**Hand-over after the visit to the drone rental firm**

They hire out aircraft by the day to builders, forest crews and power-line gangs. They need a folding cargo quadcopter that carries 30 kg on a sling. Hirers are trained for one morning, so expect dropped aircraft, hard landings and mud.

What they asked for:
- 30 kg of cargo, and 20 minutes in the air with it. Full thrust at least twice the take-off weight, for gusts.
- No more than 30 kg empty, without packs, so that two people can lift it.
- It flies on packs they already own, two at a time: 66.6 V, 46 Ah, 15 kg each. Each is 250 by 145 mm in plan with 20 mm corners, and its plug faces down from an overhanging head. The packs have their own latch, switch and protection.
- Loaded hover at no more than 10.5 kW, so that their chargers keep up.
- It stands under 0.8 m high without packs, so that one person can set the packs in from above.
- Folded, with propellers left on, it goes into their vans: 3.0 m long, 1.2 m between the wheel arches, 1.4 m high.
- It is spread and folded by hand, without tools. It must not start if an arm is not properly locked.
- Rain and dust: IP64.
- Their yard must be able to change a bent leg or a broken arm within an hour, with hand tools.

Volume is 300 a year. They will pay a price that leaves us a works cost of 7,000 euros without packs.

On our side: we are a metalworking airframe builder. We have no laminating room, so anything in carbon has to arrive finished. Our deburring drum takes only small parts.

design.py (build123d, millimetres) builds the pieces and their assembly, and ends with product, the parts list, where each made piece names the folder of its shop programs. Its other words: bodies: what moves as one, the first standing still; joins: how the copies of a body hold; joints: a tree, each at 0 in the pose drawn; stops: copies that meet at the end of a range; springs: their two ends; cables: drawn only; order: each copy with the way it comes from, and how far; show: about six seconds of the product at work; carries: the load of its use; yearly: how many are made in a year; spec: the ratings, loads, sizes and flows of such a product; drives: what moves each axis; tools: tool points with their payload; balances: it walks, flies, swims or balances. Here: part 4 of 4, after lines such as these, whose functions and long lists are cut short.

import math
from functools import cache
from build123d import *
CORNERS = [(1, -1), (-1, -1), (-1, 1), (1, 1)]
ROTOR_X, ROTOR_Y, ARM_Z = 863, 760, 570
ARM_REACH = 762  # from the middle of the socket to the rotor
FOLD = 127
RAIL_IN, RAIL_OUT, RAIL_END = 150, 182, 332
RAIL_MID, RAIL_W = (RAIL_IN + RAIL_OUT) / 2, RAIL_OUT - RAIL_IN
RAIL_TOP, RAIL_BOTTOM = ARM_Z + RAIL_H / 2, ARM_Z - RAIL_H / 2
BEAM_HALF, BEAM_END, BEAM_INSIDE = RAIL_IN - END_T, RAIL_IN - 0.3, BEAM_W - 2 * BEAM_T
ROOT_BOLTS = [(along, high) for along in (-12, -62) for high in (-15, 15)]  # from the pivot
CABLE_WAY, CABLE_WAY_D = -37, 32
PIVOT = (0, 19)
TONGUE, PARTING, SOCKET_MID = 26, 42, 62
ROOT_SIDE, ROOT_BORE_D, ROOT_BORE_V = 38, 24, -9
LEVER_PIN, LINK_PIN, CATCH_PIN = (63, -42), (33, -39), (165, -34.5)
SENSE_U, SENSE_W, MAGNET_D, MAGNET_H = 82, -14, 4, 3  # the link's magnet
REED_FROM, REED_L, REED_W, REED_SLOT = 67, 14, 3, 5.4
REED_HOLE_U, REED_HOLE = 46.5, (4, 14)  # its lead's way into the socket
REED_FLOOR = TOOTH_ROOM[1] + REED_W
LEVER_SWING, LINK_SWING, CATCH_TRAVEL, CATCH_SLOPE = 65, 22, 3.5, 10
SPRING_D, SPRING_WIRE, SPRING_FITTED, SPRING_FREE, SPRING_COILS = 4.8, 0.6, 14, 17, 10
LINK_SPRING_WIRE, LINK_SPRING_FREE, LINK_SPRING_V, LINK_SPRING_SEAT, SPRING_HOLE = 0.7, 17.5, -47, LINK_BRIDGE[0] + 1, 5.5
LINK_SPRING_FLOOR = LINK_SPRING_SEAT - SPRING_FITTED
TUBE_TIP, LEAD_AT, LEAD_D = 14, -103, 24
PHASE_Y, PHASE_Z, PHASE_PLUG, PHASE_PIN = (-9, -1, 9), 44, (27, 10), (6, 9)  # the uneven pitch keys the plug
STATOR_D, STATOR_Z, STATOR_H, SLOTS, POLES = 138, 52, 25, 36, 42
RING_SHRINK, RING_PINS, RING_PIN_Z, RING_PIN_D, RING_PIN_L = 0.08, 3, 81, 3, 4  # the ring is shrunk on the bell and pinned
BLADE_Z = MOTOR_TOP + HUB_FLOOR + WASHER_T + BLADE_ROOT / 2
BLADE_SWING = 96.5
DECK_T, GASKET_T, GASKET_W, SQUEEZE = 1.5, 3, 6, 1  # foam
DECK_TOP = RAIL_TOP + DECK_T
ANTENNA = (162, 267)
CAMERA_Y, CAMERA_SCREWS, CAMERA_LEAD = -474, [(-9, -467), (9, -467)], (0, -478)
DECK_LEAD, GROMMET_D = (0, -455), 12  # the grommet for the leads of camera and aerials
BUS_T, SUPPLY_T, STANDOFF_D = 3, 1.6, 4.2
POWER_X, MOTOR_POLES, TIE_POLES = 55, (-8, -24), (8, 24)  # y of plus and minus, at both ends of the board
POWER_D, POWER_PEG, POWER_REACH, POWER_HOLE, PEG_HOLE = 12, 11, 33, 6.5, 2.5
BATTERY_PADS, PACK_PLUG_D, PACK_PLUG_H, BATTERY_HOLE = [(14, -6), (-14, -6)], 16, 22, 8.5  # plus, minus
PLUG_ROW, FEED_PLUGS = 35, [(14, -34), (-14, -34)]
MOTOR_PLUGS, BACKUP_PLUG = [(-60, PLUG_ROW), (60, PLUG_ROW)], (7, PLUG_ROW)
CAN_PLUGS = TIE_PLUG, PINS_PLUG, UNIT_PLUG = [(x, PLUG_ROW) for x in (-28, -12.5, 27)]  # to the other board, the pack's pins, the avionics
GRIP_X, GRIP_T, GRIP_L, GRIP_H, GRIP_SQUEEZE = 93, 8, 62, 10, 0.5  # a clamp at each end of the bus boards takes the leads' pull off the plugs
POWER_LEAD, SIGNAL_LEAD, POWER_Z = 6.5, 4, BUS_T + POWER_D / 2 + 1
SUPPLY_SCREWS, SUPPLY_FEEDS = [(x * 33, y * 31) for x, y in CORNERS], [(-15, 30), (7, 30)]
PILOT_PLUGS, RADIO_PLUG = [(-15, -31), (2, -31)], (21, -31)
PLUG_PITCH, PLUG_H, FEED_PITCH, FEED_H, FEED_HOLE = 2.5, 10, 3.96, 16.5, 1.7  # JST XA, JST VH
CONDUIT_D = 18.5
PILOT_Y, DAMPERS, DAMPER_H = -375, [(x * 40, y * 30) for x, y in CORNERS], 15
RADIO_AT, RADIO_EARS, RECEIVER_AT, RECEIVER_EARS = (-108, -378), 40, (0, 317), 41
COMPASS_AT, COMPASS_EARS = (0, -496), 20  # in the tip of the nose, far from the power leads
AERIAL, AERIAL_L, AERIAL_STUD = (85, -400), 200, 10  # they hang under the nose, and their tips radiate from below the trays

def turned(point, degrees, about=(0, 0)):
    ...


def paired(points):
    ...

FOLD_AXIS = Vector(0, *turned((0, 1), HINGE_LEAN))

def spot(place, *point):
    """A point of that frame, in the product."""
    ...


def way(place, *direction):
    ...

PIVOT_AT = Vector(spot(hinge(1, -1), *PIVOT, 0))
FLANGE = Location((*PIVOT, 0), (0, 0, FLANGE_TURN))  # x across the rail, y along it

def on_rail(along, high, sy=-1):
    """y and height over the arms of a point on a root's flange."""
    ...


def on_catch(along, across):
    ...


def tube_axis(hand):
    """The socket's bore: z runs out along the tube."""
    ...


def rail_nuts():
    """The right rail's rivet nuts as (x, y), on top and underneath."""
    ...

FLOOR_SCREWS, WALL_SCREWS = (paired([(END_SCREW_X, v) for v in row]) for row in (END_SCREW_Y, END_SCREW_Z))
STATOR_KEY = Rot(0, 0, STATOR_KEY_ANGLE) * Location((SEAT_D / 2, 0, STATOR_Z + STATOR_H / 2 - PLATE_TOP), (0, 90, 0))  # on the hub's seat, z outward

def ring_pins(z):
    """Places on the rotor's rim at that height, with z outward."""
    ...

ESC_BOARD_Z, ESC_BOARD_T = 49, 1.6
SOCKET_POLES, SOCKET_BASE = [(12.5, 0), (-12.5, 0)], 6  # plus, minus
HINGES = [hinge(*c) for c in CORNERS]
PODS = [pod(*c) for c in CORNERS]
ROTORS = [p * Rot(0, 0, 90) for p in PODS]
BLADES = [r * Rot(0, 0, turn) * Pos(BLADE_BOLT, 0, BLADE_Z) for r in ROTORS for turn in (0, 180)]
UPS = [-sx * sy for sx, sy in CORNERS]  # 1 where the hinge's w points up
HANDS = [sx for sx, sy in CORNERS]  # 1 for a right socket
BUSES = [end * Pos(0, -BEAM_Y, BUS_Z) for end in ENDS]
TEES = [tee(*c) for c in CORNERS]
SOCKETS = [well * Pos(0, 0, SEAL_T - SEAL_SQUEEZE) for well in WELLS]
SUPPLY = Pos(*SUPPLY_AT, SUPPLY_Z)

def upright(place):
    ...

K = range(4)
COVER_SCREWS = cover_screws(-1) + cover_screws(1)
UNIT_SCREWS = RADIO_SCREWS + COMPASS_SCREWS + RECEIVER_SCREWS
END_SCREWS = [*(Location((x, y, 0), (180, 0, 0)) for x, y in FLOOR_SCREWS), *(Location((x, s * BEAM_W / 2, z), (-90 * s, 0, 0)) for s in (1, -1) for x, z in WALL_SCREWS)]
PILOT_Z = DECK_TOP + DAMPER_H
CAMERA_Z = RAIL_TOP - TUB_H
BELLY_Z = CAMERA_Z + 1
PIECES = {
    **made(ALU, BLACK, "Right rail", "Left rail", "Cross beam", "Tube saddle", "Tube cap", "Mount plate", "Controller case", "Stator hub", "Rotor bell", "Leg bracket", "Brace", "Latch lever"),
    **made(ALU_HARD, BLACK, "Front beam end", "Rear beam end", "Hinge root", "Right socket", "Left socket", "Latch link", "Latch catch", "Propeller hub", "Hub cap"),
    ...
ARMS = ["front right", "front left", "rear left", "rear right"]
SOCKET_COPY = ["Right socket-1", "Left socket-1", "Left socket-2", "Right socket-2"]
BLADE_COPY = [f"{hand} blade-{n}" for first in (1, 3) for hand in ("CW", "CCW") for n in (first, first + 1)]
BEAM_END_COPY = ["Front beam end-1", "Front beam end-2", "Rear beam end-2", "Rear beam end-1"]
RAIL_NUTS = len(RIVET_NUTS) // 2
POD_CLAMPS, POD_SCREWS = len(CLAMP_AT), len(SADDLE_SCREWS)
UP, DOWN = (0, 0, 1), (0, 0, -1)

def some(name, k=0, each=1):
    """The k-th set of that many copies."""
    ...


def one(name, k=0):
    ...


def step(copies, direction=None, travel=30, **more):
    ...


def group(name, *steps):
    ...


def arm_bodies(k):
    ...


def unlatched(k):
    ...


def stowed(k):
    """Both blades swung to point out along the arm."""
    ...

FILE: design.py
def arm_joints(k):
    arm, h, front = ARMS[k], HINGES[k], 3 - k
    latch = [one("Latch link", k), one("Latch lever", k)]
    first = {**unlatched(front), **stowed(front), f"{ARMS[front]} fold": FOLD} if k > 1 else {}  # a rear arm folds into the place that the front one has left

    def joint(name, on, moves, point, sign, swing, **more):
        return {"name": f"{arm} {name}", "type": "hinge", "on": on, "moves": f"{arm} {moves}", "at": spot(h, *point, 0), "axis": way(h, 0, 0, sign), "range": [0, swing], **more}

    return [
        joint("fold", "frame", "arm", PIVOT, 1, FOLD, after={**first, **unlatched(k), **stowed(k)}, holds_by=latch),  # folded, the arm rest's throat holds it
        joint("lever", f"{arm} arm", "lever", LEVER_PIN, -1, LEVER_SWING, after={f"{arm} catch": CATCH_TRAVEL}, holds_by=[one("Latch catch", k), one("Catch stud", k)]),
        joint("link", "frame", "link", LINK_PIN, -1, LINK_SWING, after={f"{arm} catch": CATCH_TRAVEL, f"{arm} lever": LEVER_SWING}, holds_by=latch),
        {"name": f"{arm} catch", "type": "slide", "on": f"{arm} lever", "moves": f"{arm} catch", "at": spot(h, *CATCH_PIN, 0), "axis": way(h, *turned((1, 0), CATCH_SLOPE), 0), "range": [0, CATCH_TRAVEL]},
        {"name": f"{arm} rotor", "type": "hinge", "on": f"{arm} arm", "moves": f"{arm} rotor", "at": spot(PODS[k], 0, 0, STATOR_Z), "axis": UP},
        *({"name": f"{arm} blade {n + 1}", "type": "hinge", "on": f"{arm} rotor", "moves": f"{arm} blade {n + 1}", "at": spot(BLADES[2 * k + n], 0, 0, 0), "axis": UP,
           "range": [-BLADE_SWING, BLADE_SWING], "holds_by": [one("Blade washer", 4 * k + 2 * n + 1), BLADE_COPY[2 * k + n]]} for n in range(2)),  # the friction ring presses that washer
    ]


def arm_stops(k):
    arm = ARMS[k]
    return [{"joint": f"{arm} {name}", "at": at, "between": pair} for name, at, pair in (
        ("fold", 0, [SOCKET_COPY[k], one("Stop screw", 2 * k)]), ("fold", FOLD, [one("Arm tube", k), one("Arm rest", (0, 1, 3, 2)[k])]),
        ("lever", 0, [one("Latch lever", k), one("Arm tube", k)]), ("lever", LEVER_SWING, [one("Latch lever", k), SOCKET_COPY[k]]),
        ("link", LINK_SWING, [one("Latch link", k), one("Hinge root", k)]),
        ("catch", 0, [one("Latch catch", k), one("Guide pin", k)]), ("catch", CATCH_TRAVEL, [one("Latch catch", k), one("Guide pin", k)]))]


def corner_joins(k):
    sx, sy = CORNERS[k]
    skid = one("Skid", sx < 0)
    return [
        [one("Beam bush", k), BEAM_END_COPY[k], "press"],
        [BEAM_END_COPY[k], one("Cross beam", sy > 0), "glue"],  # epoxy fills the play, so that the screwed joint cannot slip
        [one("Conduit bush", k), one("Hinge root", k), "press"],
        [one("Screw guide", k), one("Cross beam", sy > 0), "glue"],
        [one("Eye nut", k), "Right rail-1" if sx > 0 else "Left rail-1", "crimp"],
        *([pin, one("Hinge root", k), "press"] for pin in some("Root dowel", k, 2)),
        [one("Damper nut", k), "Nose deck-1", "press"],  # the decks' nuts and the standoffs are self-clinching
        *([bush, one("Hinge root", k), "press"] for bush in some("Pivot bush", k, 2)),
        [one("Arm tube", k), SOCKET_COPY[k], "glue"],
        [one("Key pin", k), SOCKET_COPY[k], "press"],
        [one("Guide pin", k), one("Latch lever", k), "press"],
        [one("Link magnet", k), one("Latch link", k), "glue"],
        [one("Lock switch", k), SOCKET_COPY[k], "glue"],
        [one("Lead bush", k), one("Mount plate", k), "press"],
        [one("Controller board", k), one("Controller case", k), "glue"],  # potted in resin
        [one("Phase socket", k), one("Controller board", k), "solder"],
        [one("Phase plug", k), one("Stator winding", k), "solder"],
        [one("Stator core", k), one("Stator hub", k), "glue"],
        [one("Stator key", k), one("Stator hub", k), "press"],
        [one("Bearing outer", 2 * k + 1), one("Stator hub", k), "press"],
        [one("Rotor ring", k), one("Rotor bell", k), "press"],
        *([pin, one("Rotor ring", k), "press"] for pin in some("Ring pin", k, RING_PINS)),
        [one("Magnet ring", k), one("Rotor ring", k), "glue"],
        [one("Motor shaft", k), one("Rotor bell", k), "press"],
        *([inner, one("Motor shaft", k), "press"] for inner in some("Bearing inner", k, 2)),
        *([clamp, one("Arm tube", k), "clamp"] for clamp in some("Tube saddle", k, POD_CLAMPS) + some("Tube cap", k, POD_CLAMPS)),
        [one("Foot", k), skid, "press"],
    ]


def bus_plugs(n):
    return [c for name, each in (("Pack plug", 1), ("Pack return", 1), ("Power plug", 4), ("Power return", 4), ("Fuse stud", 2), ("Signal plug", 3), ("Motor plug", 2), ("Backup plug", 1), ("Feed plug", 2)) for c in some(name, n, each)]


SUPPLY_PLUGS = some("Feed plug", 2, 2) + some("Pilot plug", 0, 2) + some("Radio plug")
JOINS = [
    *(join for k in K for join in corner_joins(k)),
    *([one("Tray wall", n), one("Tray floor", n), "weld"] for n in range(2)),  # TIG
    *([one("Cover insert", n), "Nose cover-1" if y < 0 else "Tail cover-1", "press"] for n, (x, y) in enumerate(COVER_SCREWS)),  # knurled and heat-set
    *([nut, f"{side} rail-1", "crimp"] for n, side in enumerate(("Right", "Left")) for nut in some("Rivet nut", n, RAIL_NUTS)),  # pulled up until they bulge behind the wall
    *([standoff, one("Cross beam", n), "press"] for n in range(2) for standoff in some("Bus standoff", n, 4) + some("Grip standoff", n, 4)),
    *([one("Unit nut", n), "Nose deck-1" if y < 0 else "Tail deck-1", "press"] for n, (x, y) in enumerate(UNIT_SCREWS)),
    *([standoff, "Nose deck-1", "press"] for standoff in some("Supply standoff", 0, 4)),
    *([plug, one("Bus board", n), "solder"] for n in range(2) for plug in bus_plugs(n)),  # only the socket of each pair is soldered, and its plug pulls out
    *([plug, "Supply board-1", "solder"] for plug in SUPPLY_PLUGS),
    ["Flight controller-1", "Damper plate-1", "glue"],  # foam tape
    *([gasket, f"{end} deck-1", "glue"] for n, end in enumerate(("Nose", "Tail")) for gasket in (f"{end} gasket-1", one("Beam gasket", n))),  # self-adhesive
    ["Deck grommet-1", "Nose deck-1", "snap"],
]


def side_order(side, sx, corners):
    """A rail with its two roots, bolted up while a straight driver still reaches the bolts."""
    nuts, top, inside = some("Rivet nut", sx < 0, RAIL_NUTS), len(rail_nuts()[0]), (-sx, 0, 0)
    roots, steps = [], [step(f"{side} rail-1"), step(nuts[:top], UP), step(nuts[top:], DOWN), step([one("Eye nut", k) for k in corners], DOWN)]
    for k in corners:
        bushes, h = some("Pivot bush", k, 2), HINGES[k]
        roots.append(group(f"{ARMS[k]} root", step(one("Hinge root", k)), step(bushes[0], way(h, 0, 0, 1)), step(bushes[1], way(h, 0, 0, -1)), step(some("Stop screw", k, 2), way(h, 1, 0, 0)),
                           step([*some("Root dowel", k, 2), one("Conduit bush", k)], inside)))
        steps += [step(one("Nut plate", k), (0, CORNERS[k][1], 0), 110), step(some("Plate screw", k, 2), DOWN), step(some("Crush sleeve", k, 4), inside, 40), step(f"@{ARMS[k]} root", (sx, 0, 0)),
                  step(BEAM_END_COPY[k], inside), step(some("Root bolt", k, 4), inside, 60), step(one("Beam bush", k), inside)]
    return [*roots, group(f"{side} side", *steps)]


def frame_order():
    steps = [*side_order("Right", 1, (0, 3)), *side_order("Left", -1, (1, 2))]
    for n, end in enumerate(("front", "rear")):
        steps.append(group(f"{end} beam", step(one("Cross beam", n)), step(some("Bus standoff", n, 4) + some("Grip standoff", n, 4), DOWN), step(some("Screw guide", n, 2), UP)))
    steps += [step("@Right side"), step("@front beam", (-1, 0, 0)), step("@rear beam", (-1, 0, 0)), step("@Left side", (-1, 0, 0))]
    for n in range(2):
        screws, aft, floor, wall = some("End screw", n, len(END_SCREWS)), 1 - 2 * n, len(FLOOR_SCREWS), len(WALL_SCREWS)
        steps += [step(screws[:floor], DOWN), step(screws[floor:-wall], (0, aft, 0)), step(screws[-wall:], (0, -aft, 0))]
    steps += [step(some("Leg bracket", 0, 4), DOWN), step(some("Bracket bolt", 0, 8), DOWN), step(some("Cargo eye", 0, 4), DOWN)]
    for n, corners in enumerate(((0, 3), (1, 2))):
        steps += [group(f"skid {n + 1}", step(one("Skid", n)), step([one("Foot", k) for k in corners], along=one("Skid", n))), step(f"@skid {n + 1}", DOWN, 50)]
    for k, (sx, sy) in enumerate(CORNERS):
        steps += [step(one("Leg bolt", k), (0, sy, 0), 45), step(one("Leg nut", k), (0, -sy, 0), 10)]
    for n, corners in enumerate(((0, 1), (2, 3))):
        over = way(upright(TEES[corners[0]]), 0, 0, 1)
        under = tuple(-v for v in over)
        halves = [[one("Upper tee", k), one("Lower tee", k)][::1 if way(TEES[k], 0, 0, 1)[2] < 0 else -1] for k in corners]
        steps += [step([h[0] for h in halves], under), step(one("Brace", n), over), step([h[1] for h in halves], over), step(some("Tee screw", n, 4), over, 45), step(some("Tee nut", n, 4), under, 10)]
    for n in range(2):
        steps += [group(f"tray {n + 1}", step(one("Tray floor", n)), step(one("Tray wall", n), UP, 190)), step(f"@tray {n + 1}", UP, 200)]
    for n in range(2):
        steps += [group(f"bus {n + 1}", step(one("Bus board", n)), step(bus_plugs(n), UP), step(one("Main fuse", n), UP), step(some("Fuse washer", n, 2), UP), step(some("Fuse nut", n, 2), UP)),
                  step(f"@bus {n + 1}", UP, 70), step(some("Bus screw", n, 4), UP), step(some("Grip base", n, 2), UP)]
    return steps + [step(some("Tray screw", 0, 12), UP)]


def body_order():
    """The arms are on by now, and their leads are plugged in and clamped while the beams lie open."""
    bars = some("Grip bar", 0, 8)
    steps = [
        step(bars[::2], UP), step(bars[1::2], UP), step(some("Grip screw", 0, 8), UP, 40),
        group("nose deck", step("Nose deck-1"), step(some("Supply standoff", 0, 4) + some("Damper nut", 0, 4) + some("Unit nut", 0, 4), DOWN), step(["Nose gasket-1", "Deck grommet-1"], UP), step("Beam gasket-1", DOWN)),
        step("@nose deck", UP),
        group("tail deck", step("Tail deck-1"), step(some("Unit nut", 2, 2), DOWN), step("Tail gasket-1", UP), step("Beam gasket-2", DOWN)), step("@tail deck", UP), step(some("Deck screw", 0, 8), UP),
        group("supply", step("Supply board-1"), step(SUPPLY_PLUGS, UP)), step("@supply", UP), step(some("Supply screw", 0, 4), UP),
        step(some("Damper", 0, 4), UP), step("Damper plate-1", UP), step(some("Damper screw", 0, 4), UP), step("Flight controller-1", UP),
        step(["Radio-1", "Compass-1", "Receiver-1"], UP), step(some("Unit screw", 0, 6), UP), step(some("Antenna", 0, 2), UP)]
    for n, end in enumerate(("Nose", "Tail")):
        inserts = [one("Cover insert", i) for i, (x, y) in enumerate(COVER_SCREWS) if (y > 0) == n]
        steps += [group(f"{end} top", step(f"{end} cover-1"), step(inserts, DOWN), step(one("Socket seal", n), UP), step([one("Battery socket", n), *some("Socket pole", n, 2), one("Socket pins", n)], UP), step(some("Socket screw", n, 4), DOWN)),
                  step(f"@{end} top", UP, 80)]
    return steps + [
        step(some("Cover screw", 0, 4), DOWN, 85),
        group("chin", step("Nose tub-1"), step("Camera bracket-1", DOWN), step("Camera-1", DOWN), step(some("Camera screw", 0, 2), UP, 80), step(some("Aerial", 0, 2), DOWN), step(some("Aerial nut", 0, 2), UP)),
        step("@chin", DOWN, 75),
        step("Tail tub-1", DOWN, 75), step(some("Tub screw", 0, 6), DOWN, 85),
        step(some("Arm rest", 0, 2), UP), step(some("Rest screw", 0, 4), UP), step(some("Arm rest", 1, 2), DOWN), step(some("Rest screw", 1, 4), DOWN)]


def arm_order(k):
    arm, h = ARMS[k], HINGES[k]
    top, out, aside = tuple(FOLD_AXIS), way(PODS[k], 1, 0, 0), way(h, 0, -1, 0)
    outers, inners, clips, guards = (some(name, k, 2) for name in ("Bearing outer", "Bearing inner", "Circlip", "Motor guard"))
    return [
        group(f"{arm} bell", step(one("Rotor bell", k)), step(one("Motor shaft", k), UP, 60), step(one("Rotor ring", k), DOWN),
              *(step(pin, way(ROTORS[k] * place, 0, 0, 1), 10) for pin, place in zip(some("Ring pin", k, RING_PINS), ring_pins(RING_PIN_Z))), step(one("Magnet ring", k), DOWN), step(one("Bell spacer", k), DOWN, 45)),
        group(f"{arm} motor", step(one("Stator hub", k)), step(one("Stator key", k), way(PODS[k] * STATOR_KEY, 0, 0, 1), 15), step([outers[1], inners[1]], DOWN, 50), step(clips[0], DOWN, 45), step(one("Creep ring", k), DOWN),
              step(one("Inner spacer", k), DOWN, 45), step([outers[0], inners[0]], DOWN), step(one("Wave washer", k), DOWN), step(one("Outer spacer", k), DOWN), step(clips[1], DOWN),
              step([one("Stator core", k), one("Stator winding", k), one("Phase plug", k)], UP, 50), step(f"@{arm} bell", UP, 60), step(one("Shaft retainer", k), DOWN), step(one("Shaft screw", k), DOWN)),
        group(f"{arm} controller", step(one("Controller case", k)), step([one("Controller board", k), one("Phase socket", k)], DOWN)),
        group(f"{arm} drive", step(one("Mount plate", k)), step(some("Tube saddle", k, POD_CLAMPS), DOWN), step(some("Saddle screw", k, POD_SCREWS), UP), step(one("Lead bush", k), UP), step(f"@{arm} motor", UP), step(some("Motor screw", k, 4), DOWN),
              step(f"@{arm} controller", path=[way(PODS[k], -PHASE_PIN[1] - 1, 0, 0), (0, 0, 30)]), step(some("Controller screw", k, 4), DOWN)),
        group(f"{arm} slider", step(one("Latch catch", k)), step(one("Catch spring", k), top)),
        group(f"{arm} lever", step(one("Latch lever", k)), step(f"@{arm} slider", way(h, 0, 1, 0)), step(one("Catch pin", k), top), step(one("Catch clip", k), aside, 12), step(one("Guide pin", k), top)),
        group(f"{arm} latch", step(one("Latch link", k)), step(one("Link magnet", k), way(h, 0, 1, 0), 10),
              step(f"@{arm} lever", path=[way(h, 0, 23, 0), way(h, 80, 0, 0)], turn={"at": spot(h, *LEVER_PIN, 0), "axis": way(h, 0, 0, -1), "angle": LEVER_SWING})),
        group(f"{arm} arm", step(SOCKET_COPY[k]), step(one("Lock switch", k), aside, 15), step(one("Arm tube", k), out, 80), step(one("Key pin", k), way(PODS[k], 0, UPS[k], 0), 15), step(one("Stud nut", k), aside, 15), step(one("Catch stud", k), aside, 20), step(f"@{arm} latch", path=[way(h, 1.8, 0, 0), way(h, 0, -40, 0)]),
              step(one("Lever pin", k), top, 65), step(one("Lever clip", k), aside, 15), step(guards[0], UP, 35), step(f"@{arm} drive", UP, 45),
              step(some("Tube cap", k, POD_CLAMPS), DOWN), step(some("Clamp screw", k, POD_SCREWS), DOWN, 45), step(one("Locating screw", k), DOWN), step(guards[1], DOWN, 40), step(some("Guard screw", k, 3), DOWN, 70)),
        step(one("Link spring", k), way(h, 1, 0, 0)), step(f"@{arm} arm", way(h, 1, 0, 0), 70), step(one("Pivot bolt", k), tuple(-FOLD_AXIS), 90),
        *(step(disc, top, 20) for disc in some("Pivot spring", k, 2)), step(one("Pivot nut", k), top, 20),
        step(one("Link pin", k), top, 50), step(one("Link clip", k), way(h, *turned((1, 0), -15), 0), 9),
    ]


def propeller_order(k):
    arm, washers = ARMS[k], some("Blade washer", k, 4)
    return [
        step(one("Propeller hub", k), UP), step(some("Hub screw", k, 4), UP, 40), step(some("Blade sleeve", k, 2), UP), step(washers[::2], UP), step(BLADE_COPY[2 * k:2 * k + 2], UP),
        step(washers[1::2], UP), group(f"{arm} cap", step(one("Hub cap", k)), step(some("Friction ring", k, 2), DOWN)), step(f"@{arm} cap", UP), step(some("Blade bolt", k, 2), UP, 40),
    ]


def lead(d, colour, *points):
    return {"d": d, "finish": f"{colour} rubber", "through": [list(p) for p in points]}


def slack(arm, place, phase):
    """Four loose turns in the tube: they pay out the 110 mm that folding draws."""
    radius, pitch, start = 16, 100, -585
    angles = [90 * n + phase for n in range(17)]
    return [(arm, spot(place, start + pitch * n / 4, *turned((radius, 0), angle)), way(place, pitch, *turned((0, 2 * math.pi * radius), angle))) for n, angle in enumerate(angles)]


def on_bus(sy, *route):
    """Points and directions of a bus board's frame, in the product."""
    return [(spot(BUSES[sy > 0], *point), way(BUSES[sy > 0], *direction)) for point, direction in route]


def in_grip(sx, sy, y, high):
    """A lead's way through the clamp on that rail's side."""
    return on_bus(sy, *(((-sx * sy * x, y, high), (-sx * sy, 0, 0)) for x in (POWER_X + POWER_REACH, GRIP_X + GRIP_T / 2)))


def power_lead(sx, sy, y):
    return in_grip(sx, sy, y, POWER_Z)


def signal_lead(sx, sy, plug, y, *between):
    """From a plug, over the points between, into the upper groove at y."""
    return plug_lead(sy, plug) + on_bus(sy, *between) + in_grip(sx, sy, y, POWER_Z + GRIP_H)


def plug_lead(sy, plug, high=PLUG_H):
    return on_bus(sy, ((*plug, BUS_T + high), UP))


def arm_cables(k):
    """Across the hinge the three leads lie in a slit corrugated conduit: the root's bush grips it, and it slides in the tube."""
    (sx, sy), arm, p, up = CORNERS[k], f"{ARMS[k]} arm", PODS[k], UPS[k]
    h, side, out = HINGES[k], (sx, 0, 0), way(p, 1, 0, 0)

    def in_root(x, shift, high):
        return ("frame", spot(h * FLANGE, x - PIVOT_AT.X, CABLE_WAY + shift, up * high), side)

    def over_hinge(shift, high):
        return [in_root(RAIL_OUT - 2, shift, high), in_root(RAIL_OUT + 20, shift, high), ("frame", spot(h, PARTING - 1, ROOT_BORE_V + shift, up * high), way(h, 1, 0, 0)), (arm, spot(p, -625, up * shift, high), out)]

    cables = [lead(CONDUIT_D, "black", *over_hinge(0, 0))]
    for d, colour, shift, high, across_pod, start in (
            (POWER_LEAD, "red", 1.5, 3.4, 6, power_lead(sx, sy, MOTOR_POLES[0])),
            (POWER_LEAD, "black", 1.5, -3.4, -6, power_lead(sx, sy, MOTOR_POLES[1])),
            (SIGNAL_LEAD, "grey", -4.5, 0, 0, signal_lead(sx, sy, MOTOR_PLUGS[up > 0], MOTOR_POLES[0], ((up * 61, 16, 29), (up * 0.15, -1, 0))))):
        cables.append(lead(d, colour, *(("frame", *p) for p in start), in_root(BEAM_HALF - 2, shift, high), *over_hinge(shift, high), *slack(arm, p, 5 * across_pod),
                           (arm, spot(p, LEAD_AT - 24, across_pod, -6), out), (arm, spot(p, LEAD_AT, across_pod, 18), UP), (arm, spot(p, LEAD_AT, across_pod, ESC_BOARD_Z), UP)))
    return [*cables, lock_lead(k)]

def lock_lead(k):
    """The lock switch's flat twin lead runs along its groove, into the socket and up the tube's wall to the controller."""
    h, p, w, v = HINGES[k], PODS[k], HANDS[k] * SENSE_W, REED_FLOOR - REED_W / 2
    tube, back, inward, out = h * tube_axis(HANDS[k]).location, way(h, -1, 0, 0), way(h, 0, 1, 0), way(p, 1, 0, 0)
    route = [(spot(h, REED_FROM, v, w), back), (spot(h, REED_HOLE_U + 2.5, v, w), back), (spot(h, REED_HOLE_U, v + 2.5, w), inward), (spot(h, REED_HOLE_U, SENSE_W - 3, w), inward),
             *((spot(tube, -12, -18 * HANDS[k], z), out) for z in (0, ARM_REACH + LEAD_AT - 75)), (spot(p, LEAD_AT - 24, 0, 6), out), (spot(p, LEAD_AT - 6, 0, 22), UP), (spot(p, LEAD_AT - 6, 0, ESC_BOARD_Z), UP)]
    return lead(0.8, "grey", *((f"{ARMS[k]} arm", *point) for point in route))


def rail_cable(d, colour, sx, high, ends, lane=0):
    """From the front beam through a rail to the rear one; ends are its routes up to the two bushes."""
    halves = []
    for sy, route in zip((-1, 1), ends):
        turn, run = on_rail(CABLE_WAY + (2 if lane else 9), -sy * high, sy), on_rail(ROOT_BOLTS[0][0] + 8, -sy * (0 if lane else high), sy)
        bush = [((sx * x, turn[0], ARM_Z + turn[1]), (sx, 0, 0)) for x in ((BEAM_HALF - 2,) if lane else (BEAM_HALF - 2, RAIL_IN - 2))]
        halves.append([*route, *bush, ((sx * (RAIL_MID + lane), run[0], ARM_Z + run[1]), (0, -sy, 0))])
    return lead(d, colour, *(("frame", *p) for p in halves[0]), *(("frame", p, tuple(-v for v in n)) for p, n in reversed(halves[1])))


def body_cables():
    cables, left, right, fore, aft = [], (-1, 0, 0), (1, 0, 0), (0, -1, 0), (0, 1, 0)
    pack_loops = [  # plus and minus are tied together, so that their fields cancel; the loop lets the cover lift far enough to reach the plugs
        [((-16, 18, 41), left), ((-46, 22, 40), left), ((-86, -4, 42), fore), ((-54, -33, 48), right), ((-12, -23, 49), (0.85, 0.5, 0))],
        [((-42, 19, 49), left), ((-76, -3, 47), fore), ((-54, -23.5, 48), right), ((-35, -19, 46), (0.85, 0.45, -0.25))]]
    for pole, (colour, s) in enumerate((("red", 1), ("black", -1))):
        for sy, socket in zip((-1, 1), SOCKETS):
            loop = on_bus(sy, *pack_loops[pole], ((*BATTERY_PADS[pole], BUS_T + PACK_PLUG_H), DOWN))
            cables.append(lead(9, colour, *(("frame", *p) for p in [(spot(socket, *SOCKET_POLES[pole], -14), DOWN), *loop])))
        cables += [rail_cable(POWER_LEAD, colour, sx, 3.6 * s, [power_lead(sx, sy, TIE_POLES[pole]) for sy in (-1, 1)]) for sx in (1, -1)]
    ties = [signal_lead(-1, -1, TIE_PLUG, TIE_POLES[1], ((-50, 30, 35), (-1, -0.2, 0))), signal_lead(-1, 1, TIE_PLUG, TIE_POLES[1], ((-8, 27, 34), right), ((54, 26, 36), right))]
    cables.append(rail_cable(SIGNAL_LEAD, "grey", -1, 10, ties, 8))
    to_pilot = [((20, PILOT_Y + 37, PILOT_Z + 6), aft), *on_bus(-1, ((38, -14, 70), (0.5, 0.7, -0.5)), ((66, 22, 35), (0.8, 0.3, -0.5))), *in_grip(1, -1, TIE_POLES[1], POWER_Z + GRIP_H)]
    cables.append(rail_cable(SIGNAL_LEAD, "grey", 1, -10, [to_pilot, signal_lead(1, 1, BACKUP_PLUG, TIE_POLES[1], ((-16, 33, 40), left), ((-52, 32, 37), left))], -8))
    cables.append(lead(SIGNAL_LEAD, "grey", *(("frame", *p) for p in [*plug_lead(-1, BACKUP_PLUG), *on_bus(-1, ((26, 16, 40), (0.4, -0.8, 0.45)), ((14, -26, 72), (-0.3, -0.8, 0.6))), ((8, PILOT_Y + 37, PILOT_Z + 12), fore)])))
    feeds = [spot(SUPPLY, *p, SUPPLY_T + FEED_H) for p in SUPPLY_FEEDS]
    second_feed = [(feeds[1], UP), ((feeds[1][0] - 5, feeds[1][1] + 9, 640), (-0.5, 0.9, 0)), ((88, -308, 622), (-0.4, 0.5, -0.8)), ((90, -296, 596), (0.5, 0.2, -0.8))]
    cables.append(rail_cable(3, "grey", 1, 10, [second_feed, plug_lead(1, FEED_PLUGS[1], FEED_H) + on_bus(1, ((-32, -36, 34), left)) + in_grip(1, 1, MOTOR_POLES[1], POWER_Z + GRIP_H)], 8))
    pilot_z, deck_z, radio_y = PILOT_Z + 12, DECK_TOP + 7, RADIO_AT[1] - 24
    pilots, radio = [spot(SUPPLY, *p, SUPPLY_T + PLUG_H) for p in PILOT_PLUGS], spot(SUPPLY, *RADIO_PLUG, SUPPLY_T + PLUG_H)
    routes = [
        [*plug_lead(-1, FEED_PLUGS[0], FEED_H), ((18, -313, 604), (0.3, 0, 1)), ((46, -313, 624), (1, 0, 0.4)), ((feeds[0][0] - 8, feeds[0][1] + 7, 640), (0.7, -0.7, 0)), (feeds[0], DOWN)],
        *([(plug, UP), ((plug[0] - 10, plug[1] + 2 + 3 * n, 634), left), ((26, PILOT_Y - 18 + 10 * n, pilot_z + 2), left)] for n, plug in enumerate(pilots)),
        [(radio, UP), ((radio[0] - 9, radio[1] - 4, 633.5), (-0.9, -0.4, 0)), ((60, -428, 624), left), ((RADIO_AT[0] + 38, -424, deck_z), left), ((RADIO_AT[0] + 20, radio_y, deck_z), aft)],
        [((-26, PILOT_Y, pilot_z), left), ((RADIO_AT[0] + 33, PILOT_Y + 12, deck_z + 3), left)],
        [((RADIO_AT[0], radio_y, deck_z), fore), ((-76, -438, deck_z + 2), (1, -0.3, 0)), ((-16, -452, 626), (1, -0.2, 0)), ((*DECK_LEAD, DECK_TOP + 4), DOWN), ((*DECK_LEAD, RAIL_TOP - 6), DOWN), ((*CAMERA_LEAD, CAMERA_Z + 12), DOWN), ((*CAMERA_LEAD, CAMERA_Z - DECK_T), DOWN)],
        [*plug_lead(-1, UNIT_PLUG), *on_bus(-1, ((32, 14, 42), (0, -0.8, 0.6)), ((8, -22, 78), (-0.6, -0.7, 0.4))), ((-8, PILOT_Y + 37, pilot_z), fore)],
        [((14, COMPASS_AT[1] + 9, deck_z - 2), aft), ((14, -450, 624), (0, 1, 0.5)), ((14, PILOT_Y - 37, pilot_z), aft)],
        [*plug_lead(1, UNIT_PLUG), *on_bus(1, ((26, 10, 44), (-0.3, -0.8, 0.6))), ((-14, RECEIVER_AT[1] - 13, deck_z), aft)],
        [*plug_lead(1, FEED_PLUGS[0], FEED_H), *on_bus(1, ((23, -18, 39), (0.2, 1, 0.6)), ((24, -6, 55), UP)), ((-24, RECEIVER_AT[1] - 13, deck_z), aft)],
        *([(spot(socket, 0, 7, -10), DOWN), *on_bus(sy, ((-22, 36, 53), left), ((-72, 39, 53), left), ((-84, 39, 41), DOWN), ((-72, 39.5, 29), right), ((-26, 39.5, 29), right), ((*PINS_PLUG, BUS_T + PLUG_H), DOWN))] for sy, socket in zip((-1, 1), SOCKETS)),
        *([((s * (ANTENNA[0] - 9), ANTENNA[1], deck_z), (-s, 0, 0)), ((s * 34, RECEIVER_AT[1] - 8, deck_z), (-s, 0, 0))] for s in (1, -1))]
    for s, (x, y) in zip((1, -1), paired([AERIAL])):  # the aerials' leads pass the grommet beside the camera's
        lane = DECK_LEAD[1] + 2.6 * s
        coax = [((RADIO_AT[0] - 17 + 5 * s, radio_y, deck_z), fore), ((-80, lane + 11, deck_z + 5), (1, -0.3, 0)), ((-16, lane + 3, 626), (1, -0.2, 0)), ((0, lane, DECK_TOP + 4), DOWN), ((0, lane, RAIL_TOP - 6), DOWN),
                ((x / 2, (lane + y) / 2, 574), (s, 0.7, -0.3)), ((x, y, BELLY_Z + AERIAL_STUD), DOWN)]
        cables.append(lead(2, "black", *(("frame", *p) for p in coax)))
    return cables + [lead(3, "grey", *(("frame", *p) for p in route)) for route in routes]


def arm_springs(k):
    arm, h = ARMS[k], HINGES[k]
    return [{"copy": one("Catch spring", k), "from": [f"{arm} lever", spot(h, *on_catch(-2.5, 0), 0)], "to": [f"{arm} catch", spot(h, *on_catch(-2.5 - SPRING_FITTED, 0), 0)]},
            {"copy": one("Link spring", k), "from": ["frame", spot(h, LINK_SPRING_FLOOR, LINK_SPRING_V, 0)], "to": [f"{arm} link", spot(h, LINK_SPRING_SEAT, LINK_SPRING_V, 0)]}]


def every(name, value):
    return {f"{arm} {name}": value for arm in ARMS}


def spun(turns):
    return {f"{ARMS[k]} rotor": 360 * turns * (-1) ** (k + 1) for k in K}


product = {
    "name": "Folding cargo quadcopter",
    "yearly": 300,
    "pieces": PIECES,
    "bodies": {"frame": ["Right rail-1"], **{name: copies for k in K for name, copies in arm_bodies(k).items()}},
    "joins": JOINS,
    "joints": [joint for k in K for joint in arm_joints(k)],
    "stops": [stop for k in K for stop in arm_stops(k)],
    "springs": [spring for k in K for spring in arm_springs(k)],
    # 45 KV gives 0.21 N m an ampere: 15 N m at 70 A in the phases, 40 N m at the controller's limit of 190 A; 2500 rpm at full thrust.
    # Such a drive is sold to hover at 27 kg a rotor. With packs and 30 kg of cargo each lifts 23.5 kg: 2.5 to 2.9 kW and 38 to 44 A from the bus, some 13.5 N m at 1550 rpm.
    "drives": [{"joint": f"{ARMS[k]} rotor", "by": [one("Stator core", k), one("Magnet ring", k)], "rated": 15, "peak": 40, "speed": 15000, "brake": False} for k in K],
    "tools": [{"on": "Cargo eye-1", "at": [0, 0, RAIL_BOTTOM - 30], "payload_kg": 30}],  # the load hangs from all four eyes, on a sling in the gap between the trays
    "balances": True,
    # Supply: two 18-cell smart packs (66.6 V, 75.6 V full) plug into the keyed sockets; they are not fitted, and bring their own latch, protection and switch.
    # A loop wire joins the sockets' first signal pins. A pack switches on only when the loop shows the other one seated, and within 1 V of it.
    # Each gives 80 A in hover at full load and 350 A for seconds at full thrust; one alone holds the hover.
    # 66.6 V: 350 A socket, 9 mm leads (16 mm2), 350 A plugs, slow 200 A fuse on each bus board; a 6.5 mm pair (8 mm2) on 200 A plugs in each rail ties the boards.
    # Each motor: 200 A plugs that pass every bore, two 6.5 mm leads through hinge and tube (40 A in hover, 175 A for seconds), its controller, the phase plug. No brakes or encoders.
    # 5 V 2 A, twice: each bus board feeds one converter of the supply board through a 3 A fuse, and each converter one input of the flight controller.
    # 12 V 1.6 A: a third converter with its own fuse feeds the radio; the camera's lead takes power from the radio and brings it the video. The receiver has the rear board's other 3 A feed.
    # Motor CAN, 500 kbit/s, which allows its stubs: flight controller, front bus board, left rail, rear bus board, receiver; 4 mm leads on to the four controllers.
    # Each bus board has a second lead to the flight controller, the rear one through the right rail. It carries a PWM line to each controller, which takes over if CAN falls silent,
    # the line from each lock switch, and the packs' own CAN, so that the sockets' open pins cannot reach the motors' bus. Every signal plug latches, and the arms' and rails' leads are clamped.
    # A serial lead joins flight controller and radio, and another the compass; two coaxial leads join radio and aerials.
    # Stop: the radio disarms the controllers over CAN and PWM; they arm only with all four lock switches closed; pulling the packs isolates the aircraft.
    "cables": [*(cable for k in K for cable in arm_cables(k)), *body_cables()],
    "order": [*frame_order(), *(s for k in K for s in arm_order(k)), *body_order(), *(s for k in K for s in propeller_order(k))],
    "show": [
        {"move": spun(5), "seconds": 3, "steady": True},
        {"move": {**every("catch", CATCH_TRAVEL), **{name: turn for k in K for name, turn in stowed(k).items()}}, "seconds": 0.8},
        {"move": every("lever", LEVER_SWING), "seconds": 0.4},
        {"move": every("link", LINK_SWING), "seconds": 0.3},
        *({"move": {f"{ARMS[k]} fold": FOLD}, "seconds": 0.7} for k in (0, 3, 1, 2)),  # one side after the other
    ],
    "carries": [{"on": some("Cargo eye", 0, 4), "newtons": 300}, {"on": some("Tray floor", 0, 2), "newtons": 300}],  # cargo, packs
    # IP64: the controllers are potted, the boards varnished, and the cable bushes packed with putty that stays soft
    "spec": {"grams": 30000, "size": [None, None, 706], "volts": 66.6, "watts": 10500, "ip": 64,
             "loads": [{"on": "Propeller hub-1", "newtons": 590, "way": UP, "at": spot(PODS[0], 0, 0, BLADE_Z)}]},
}
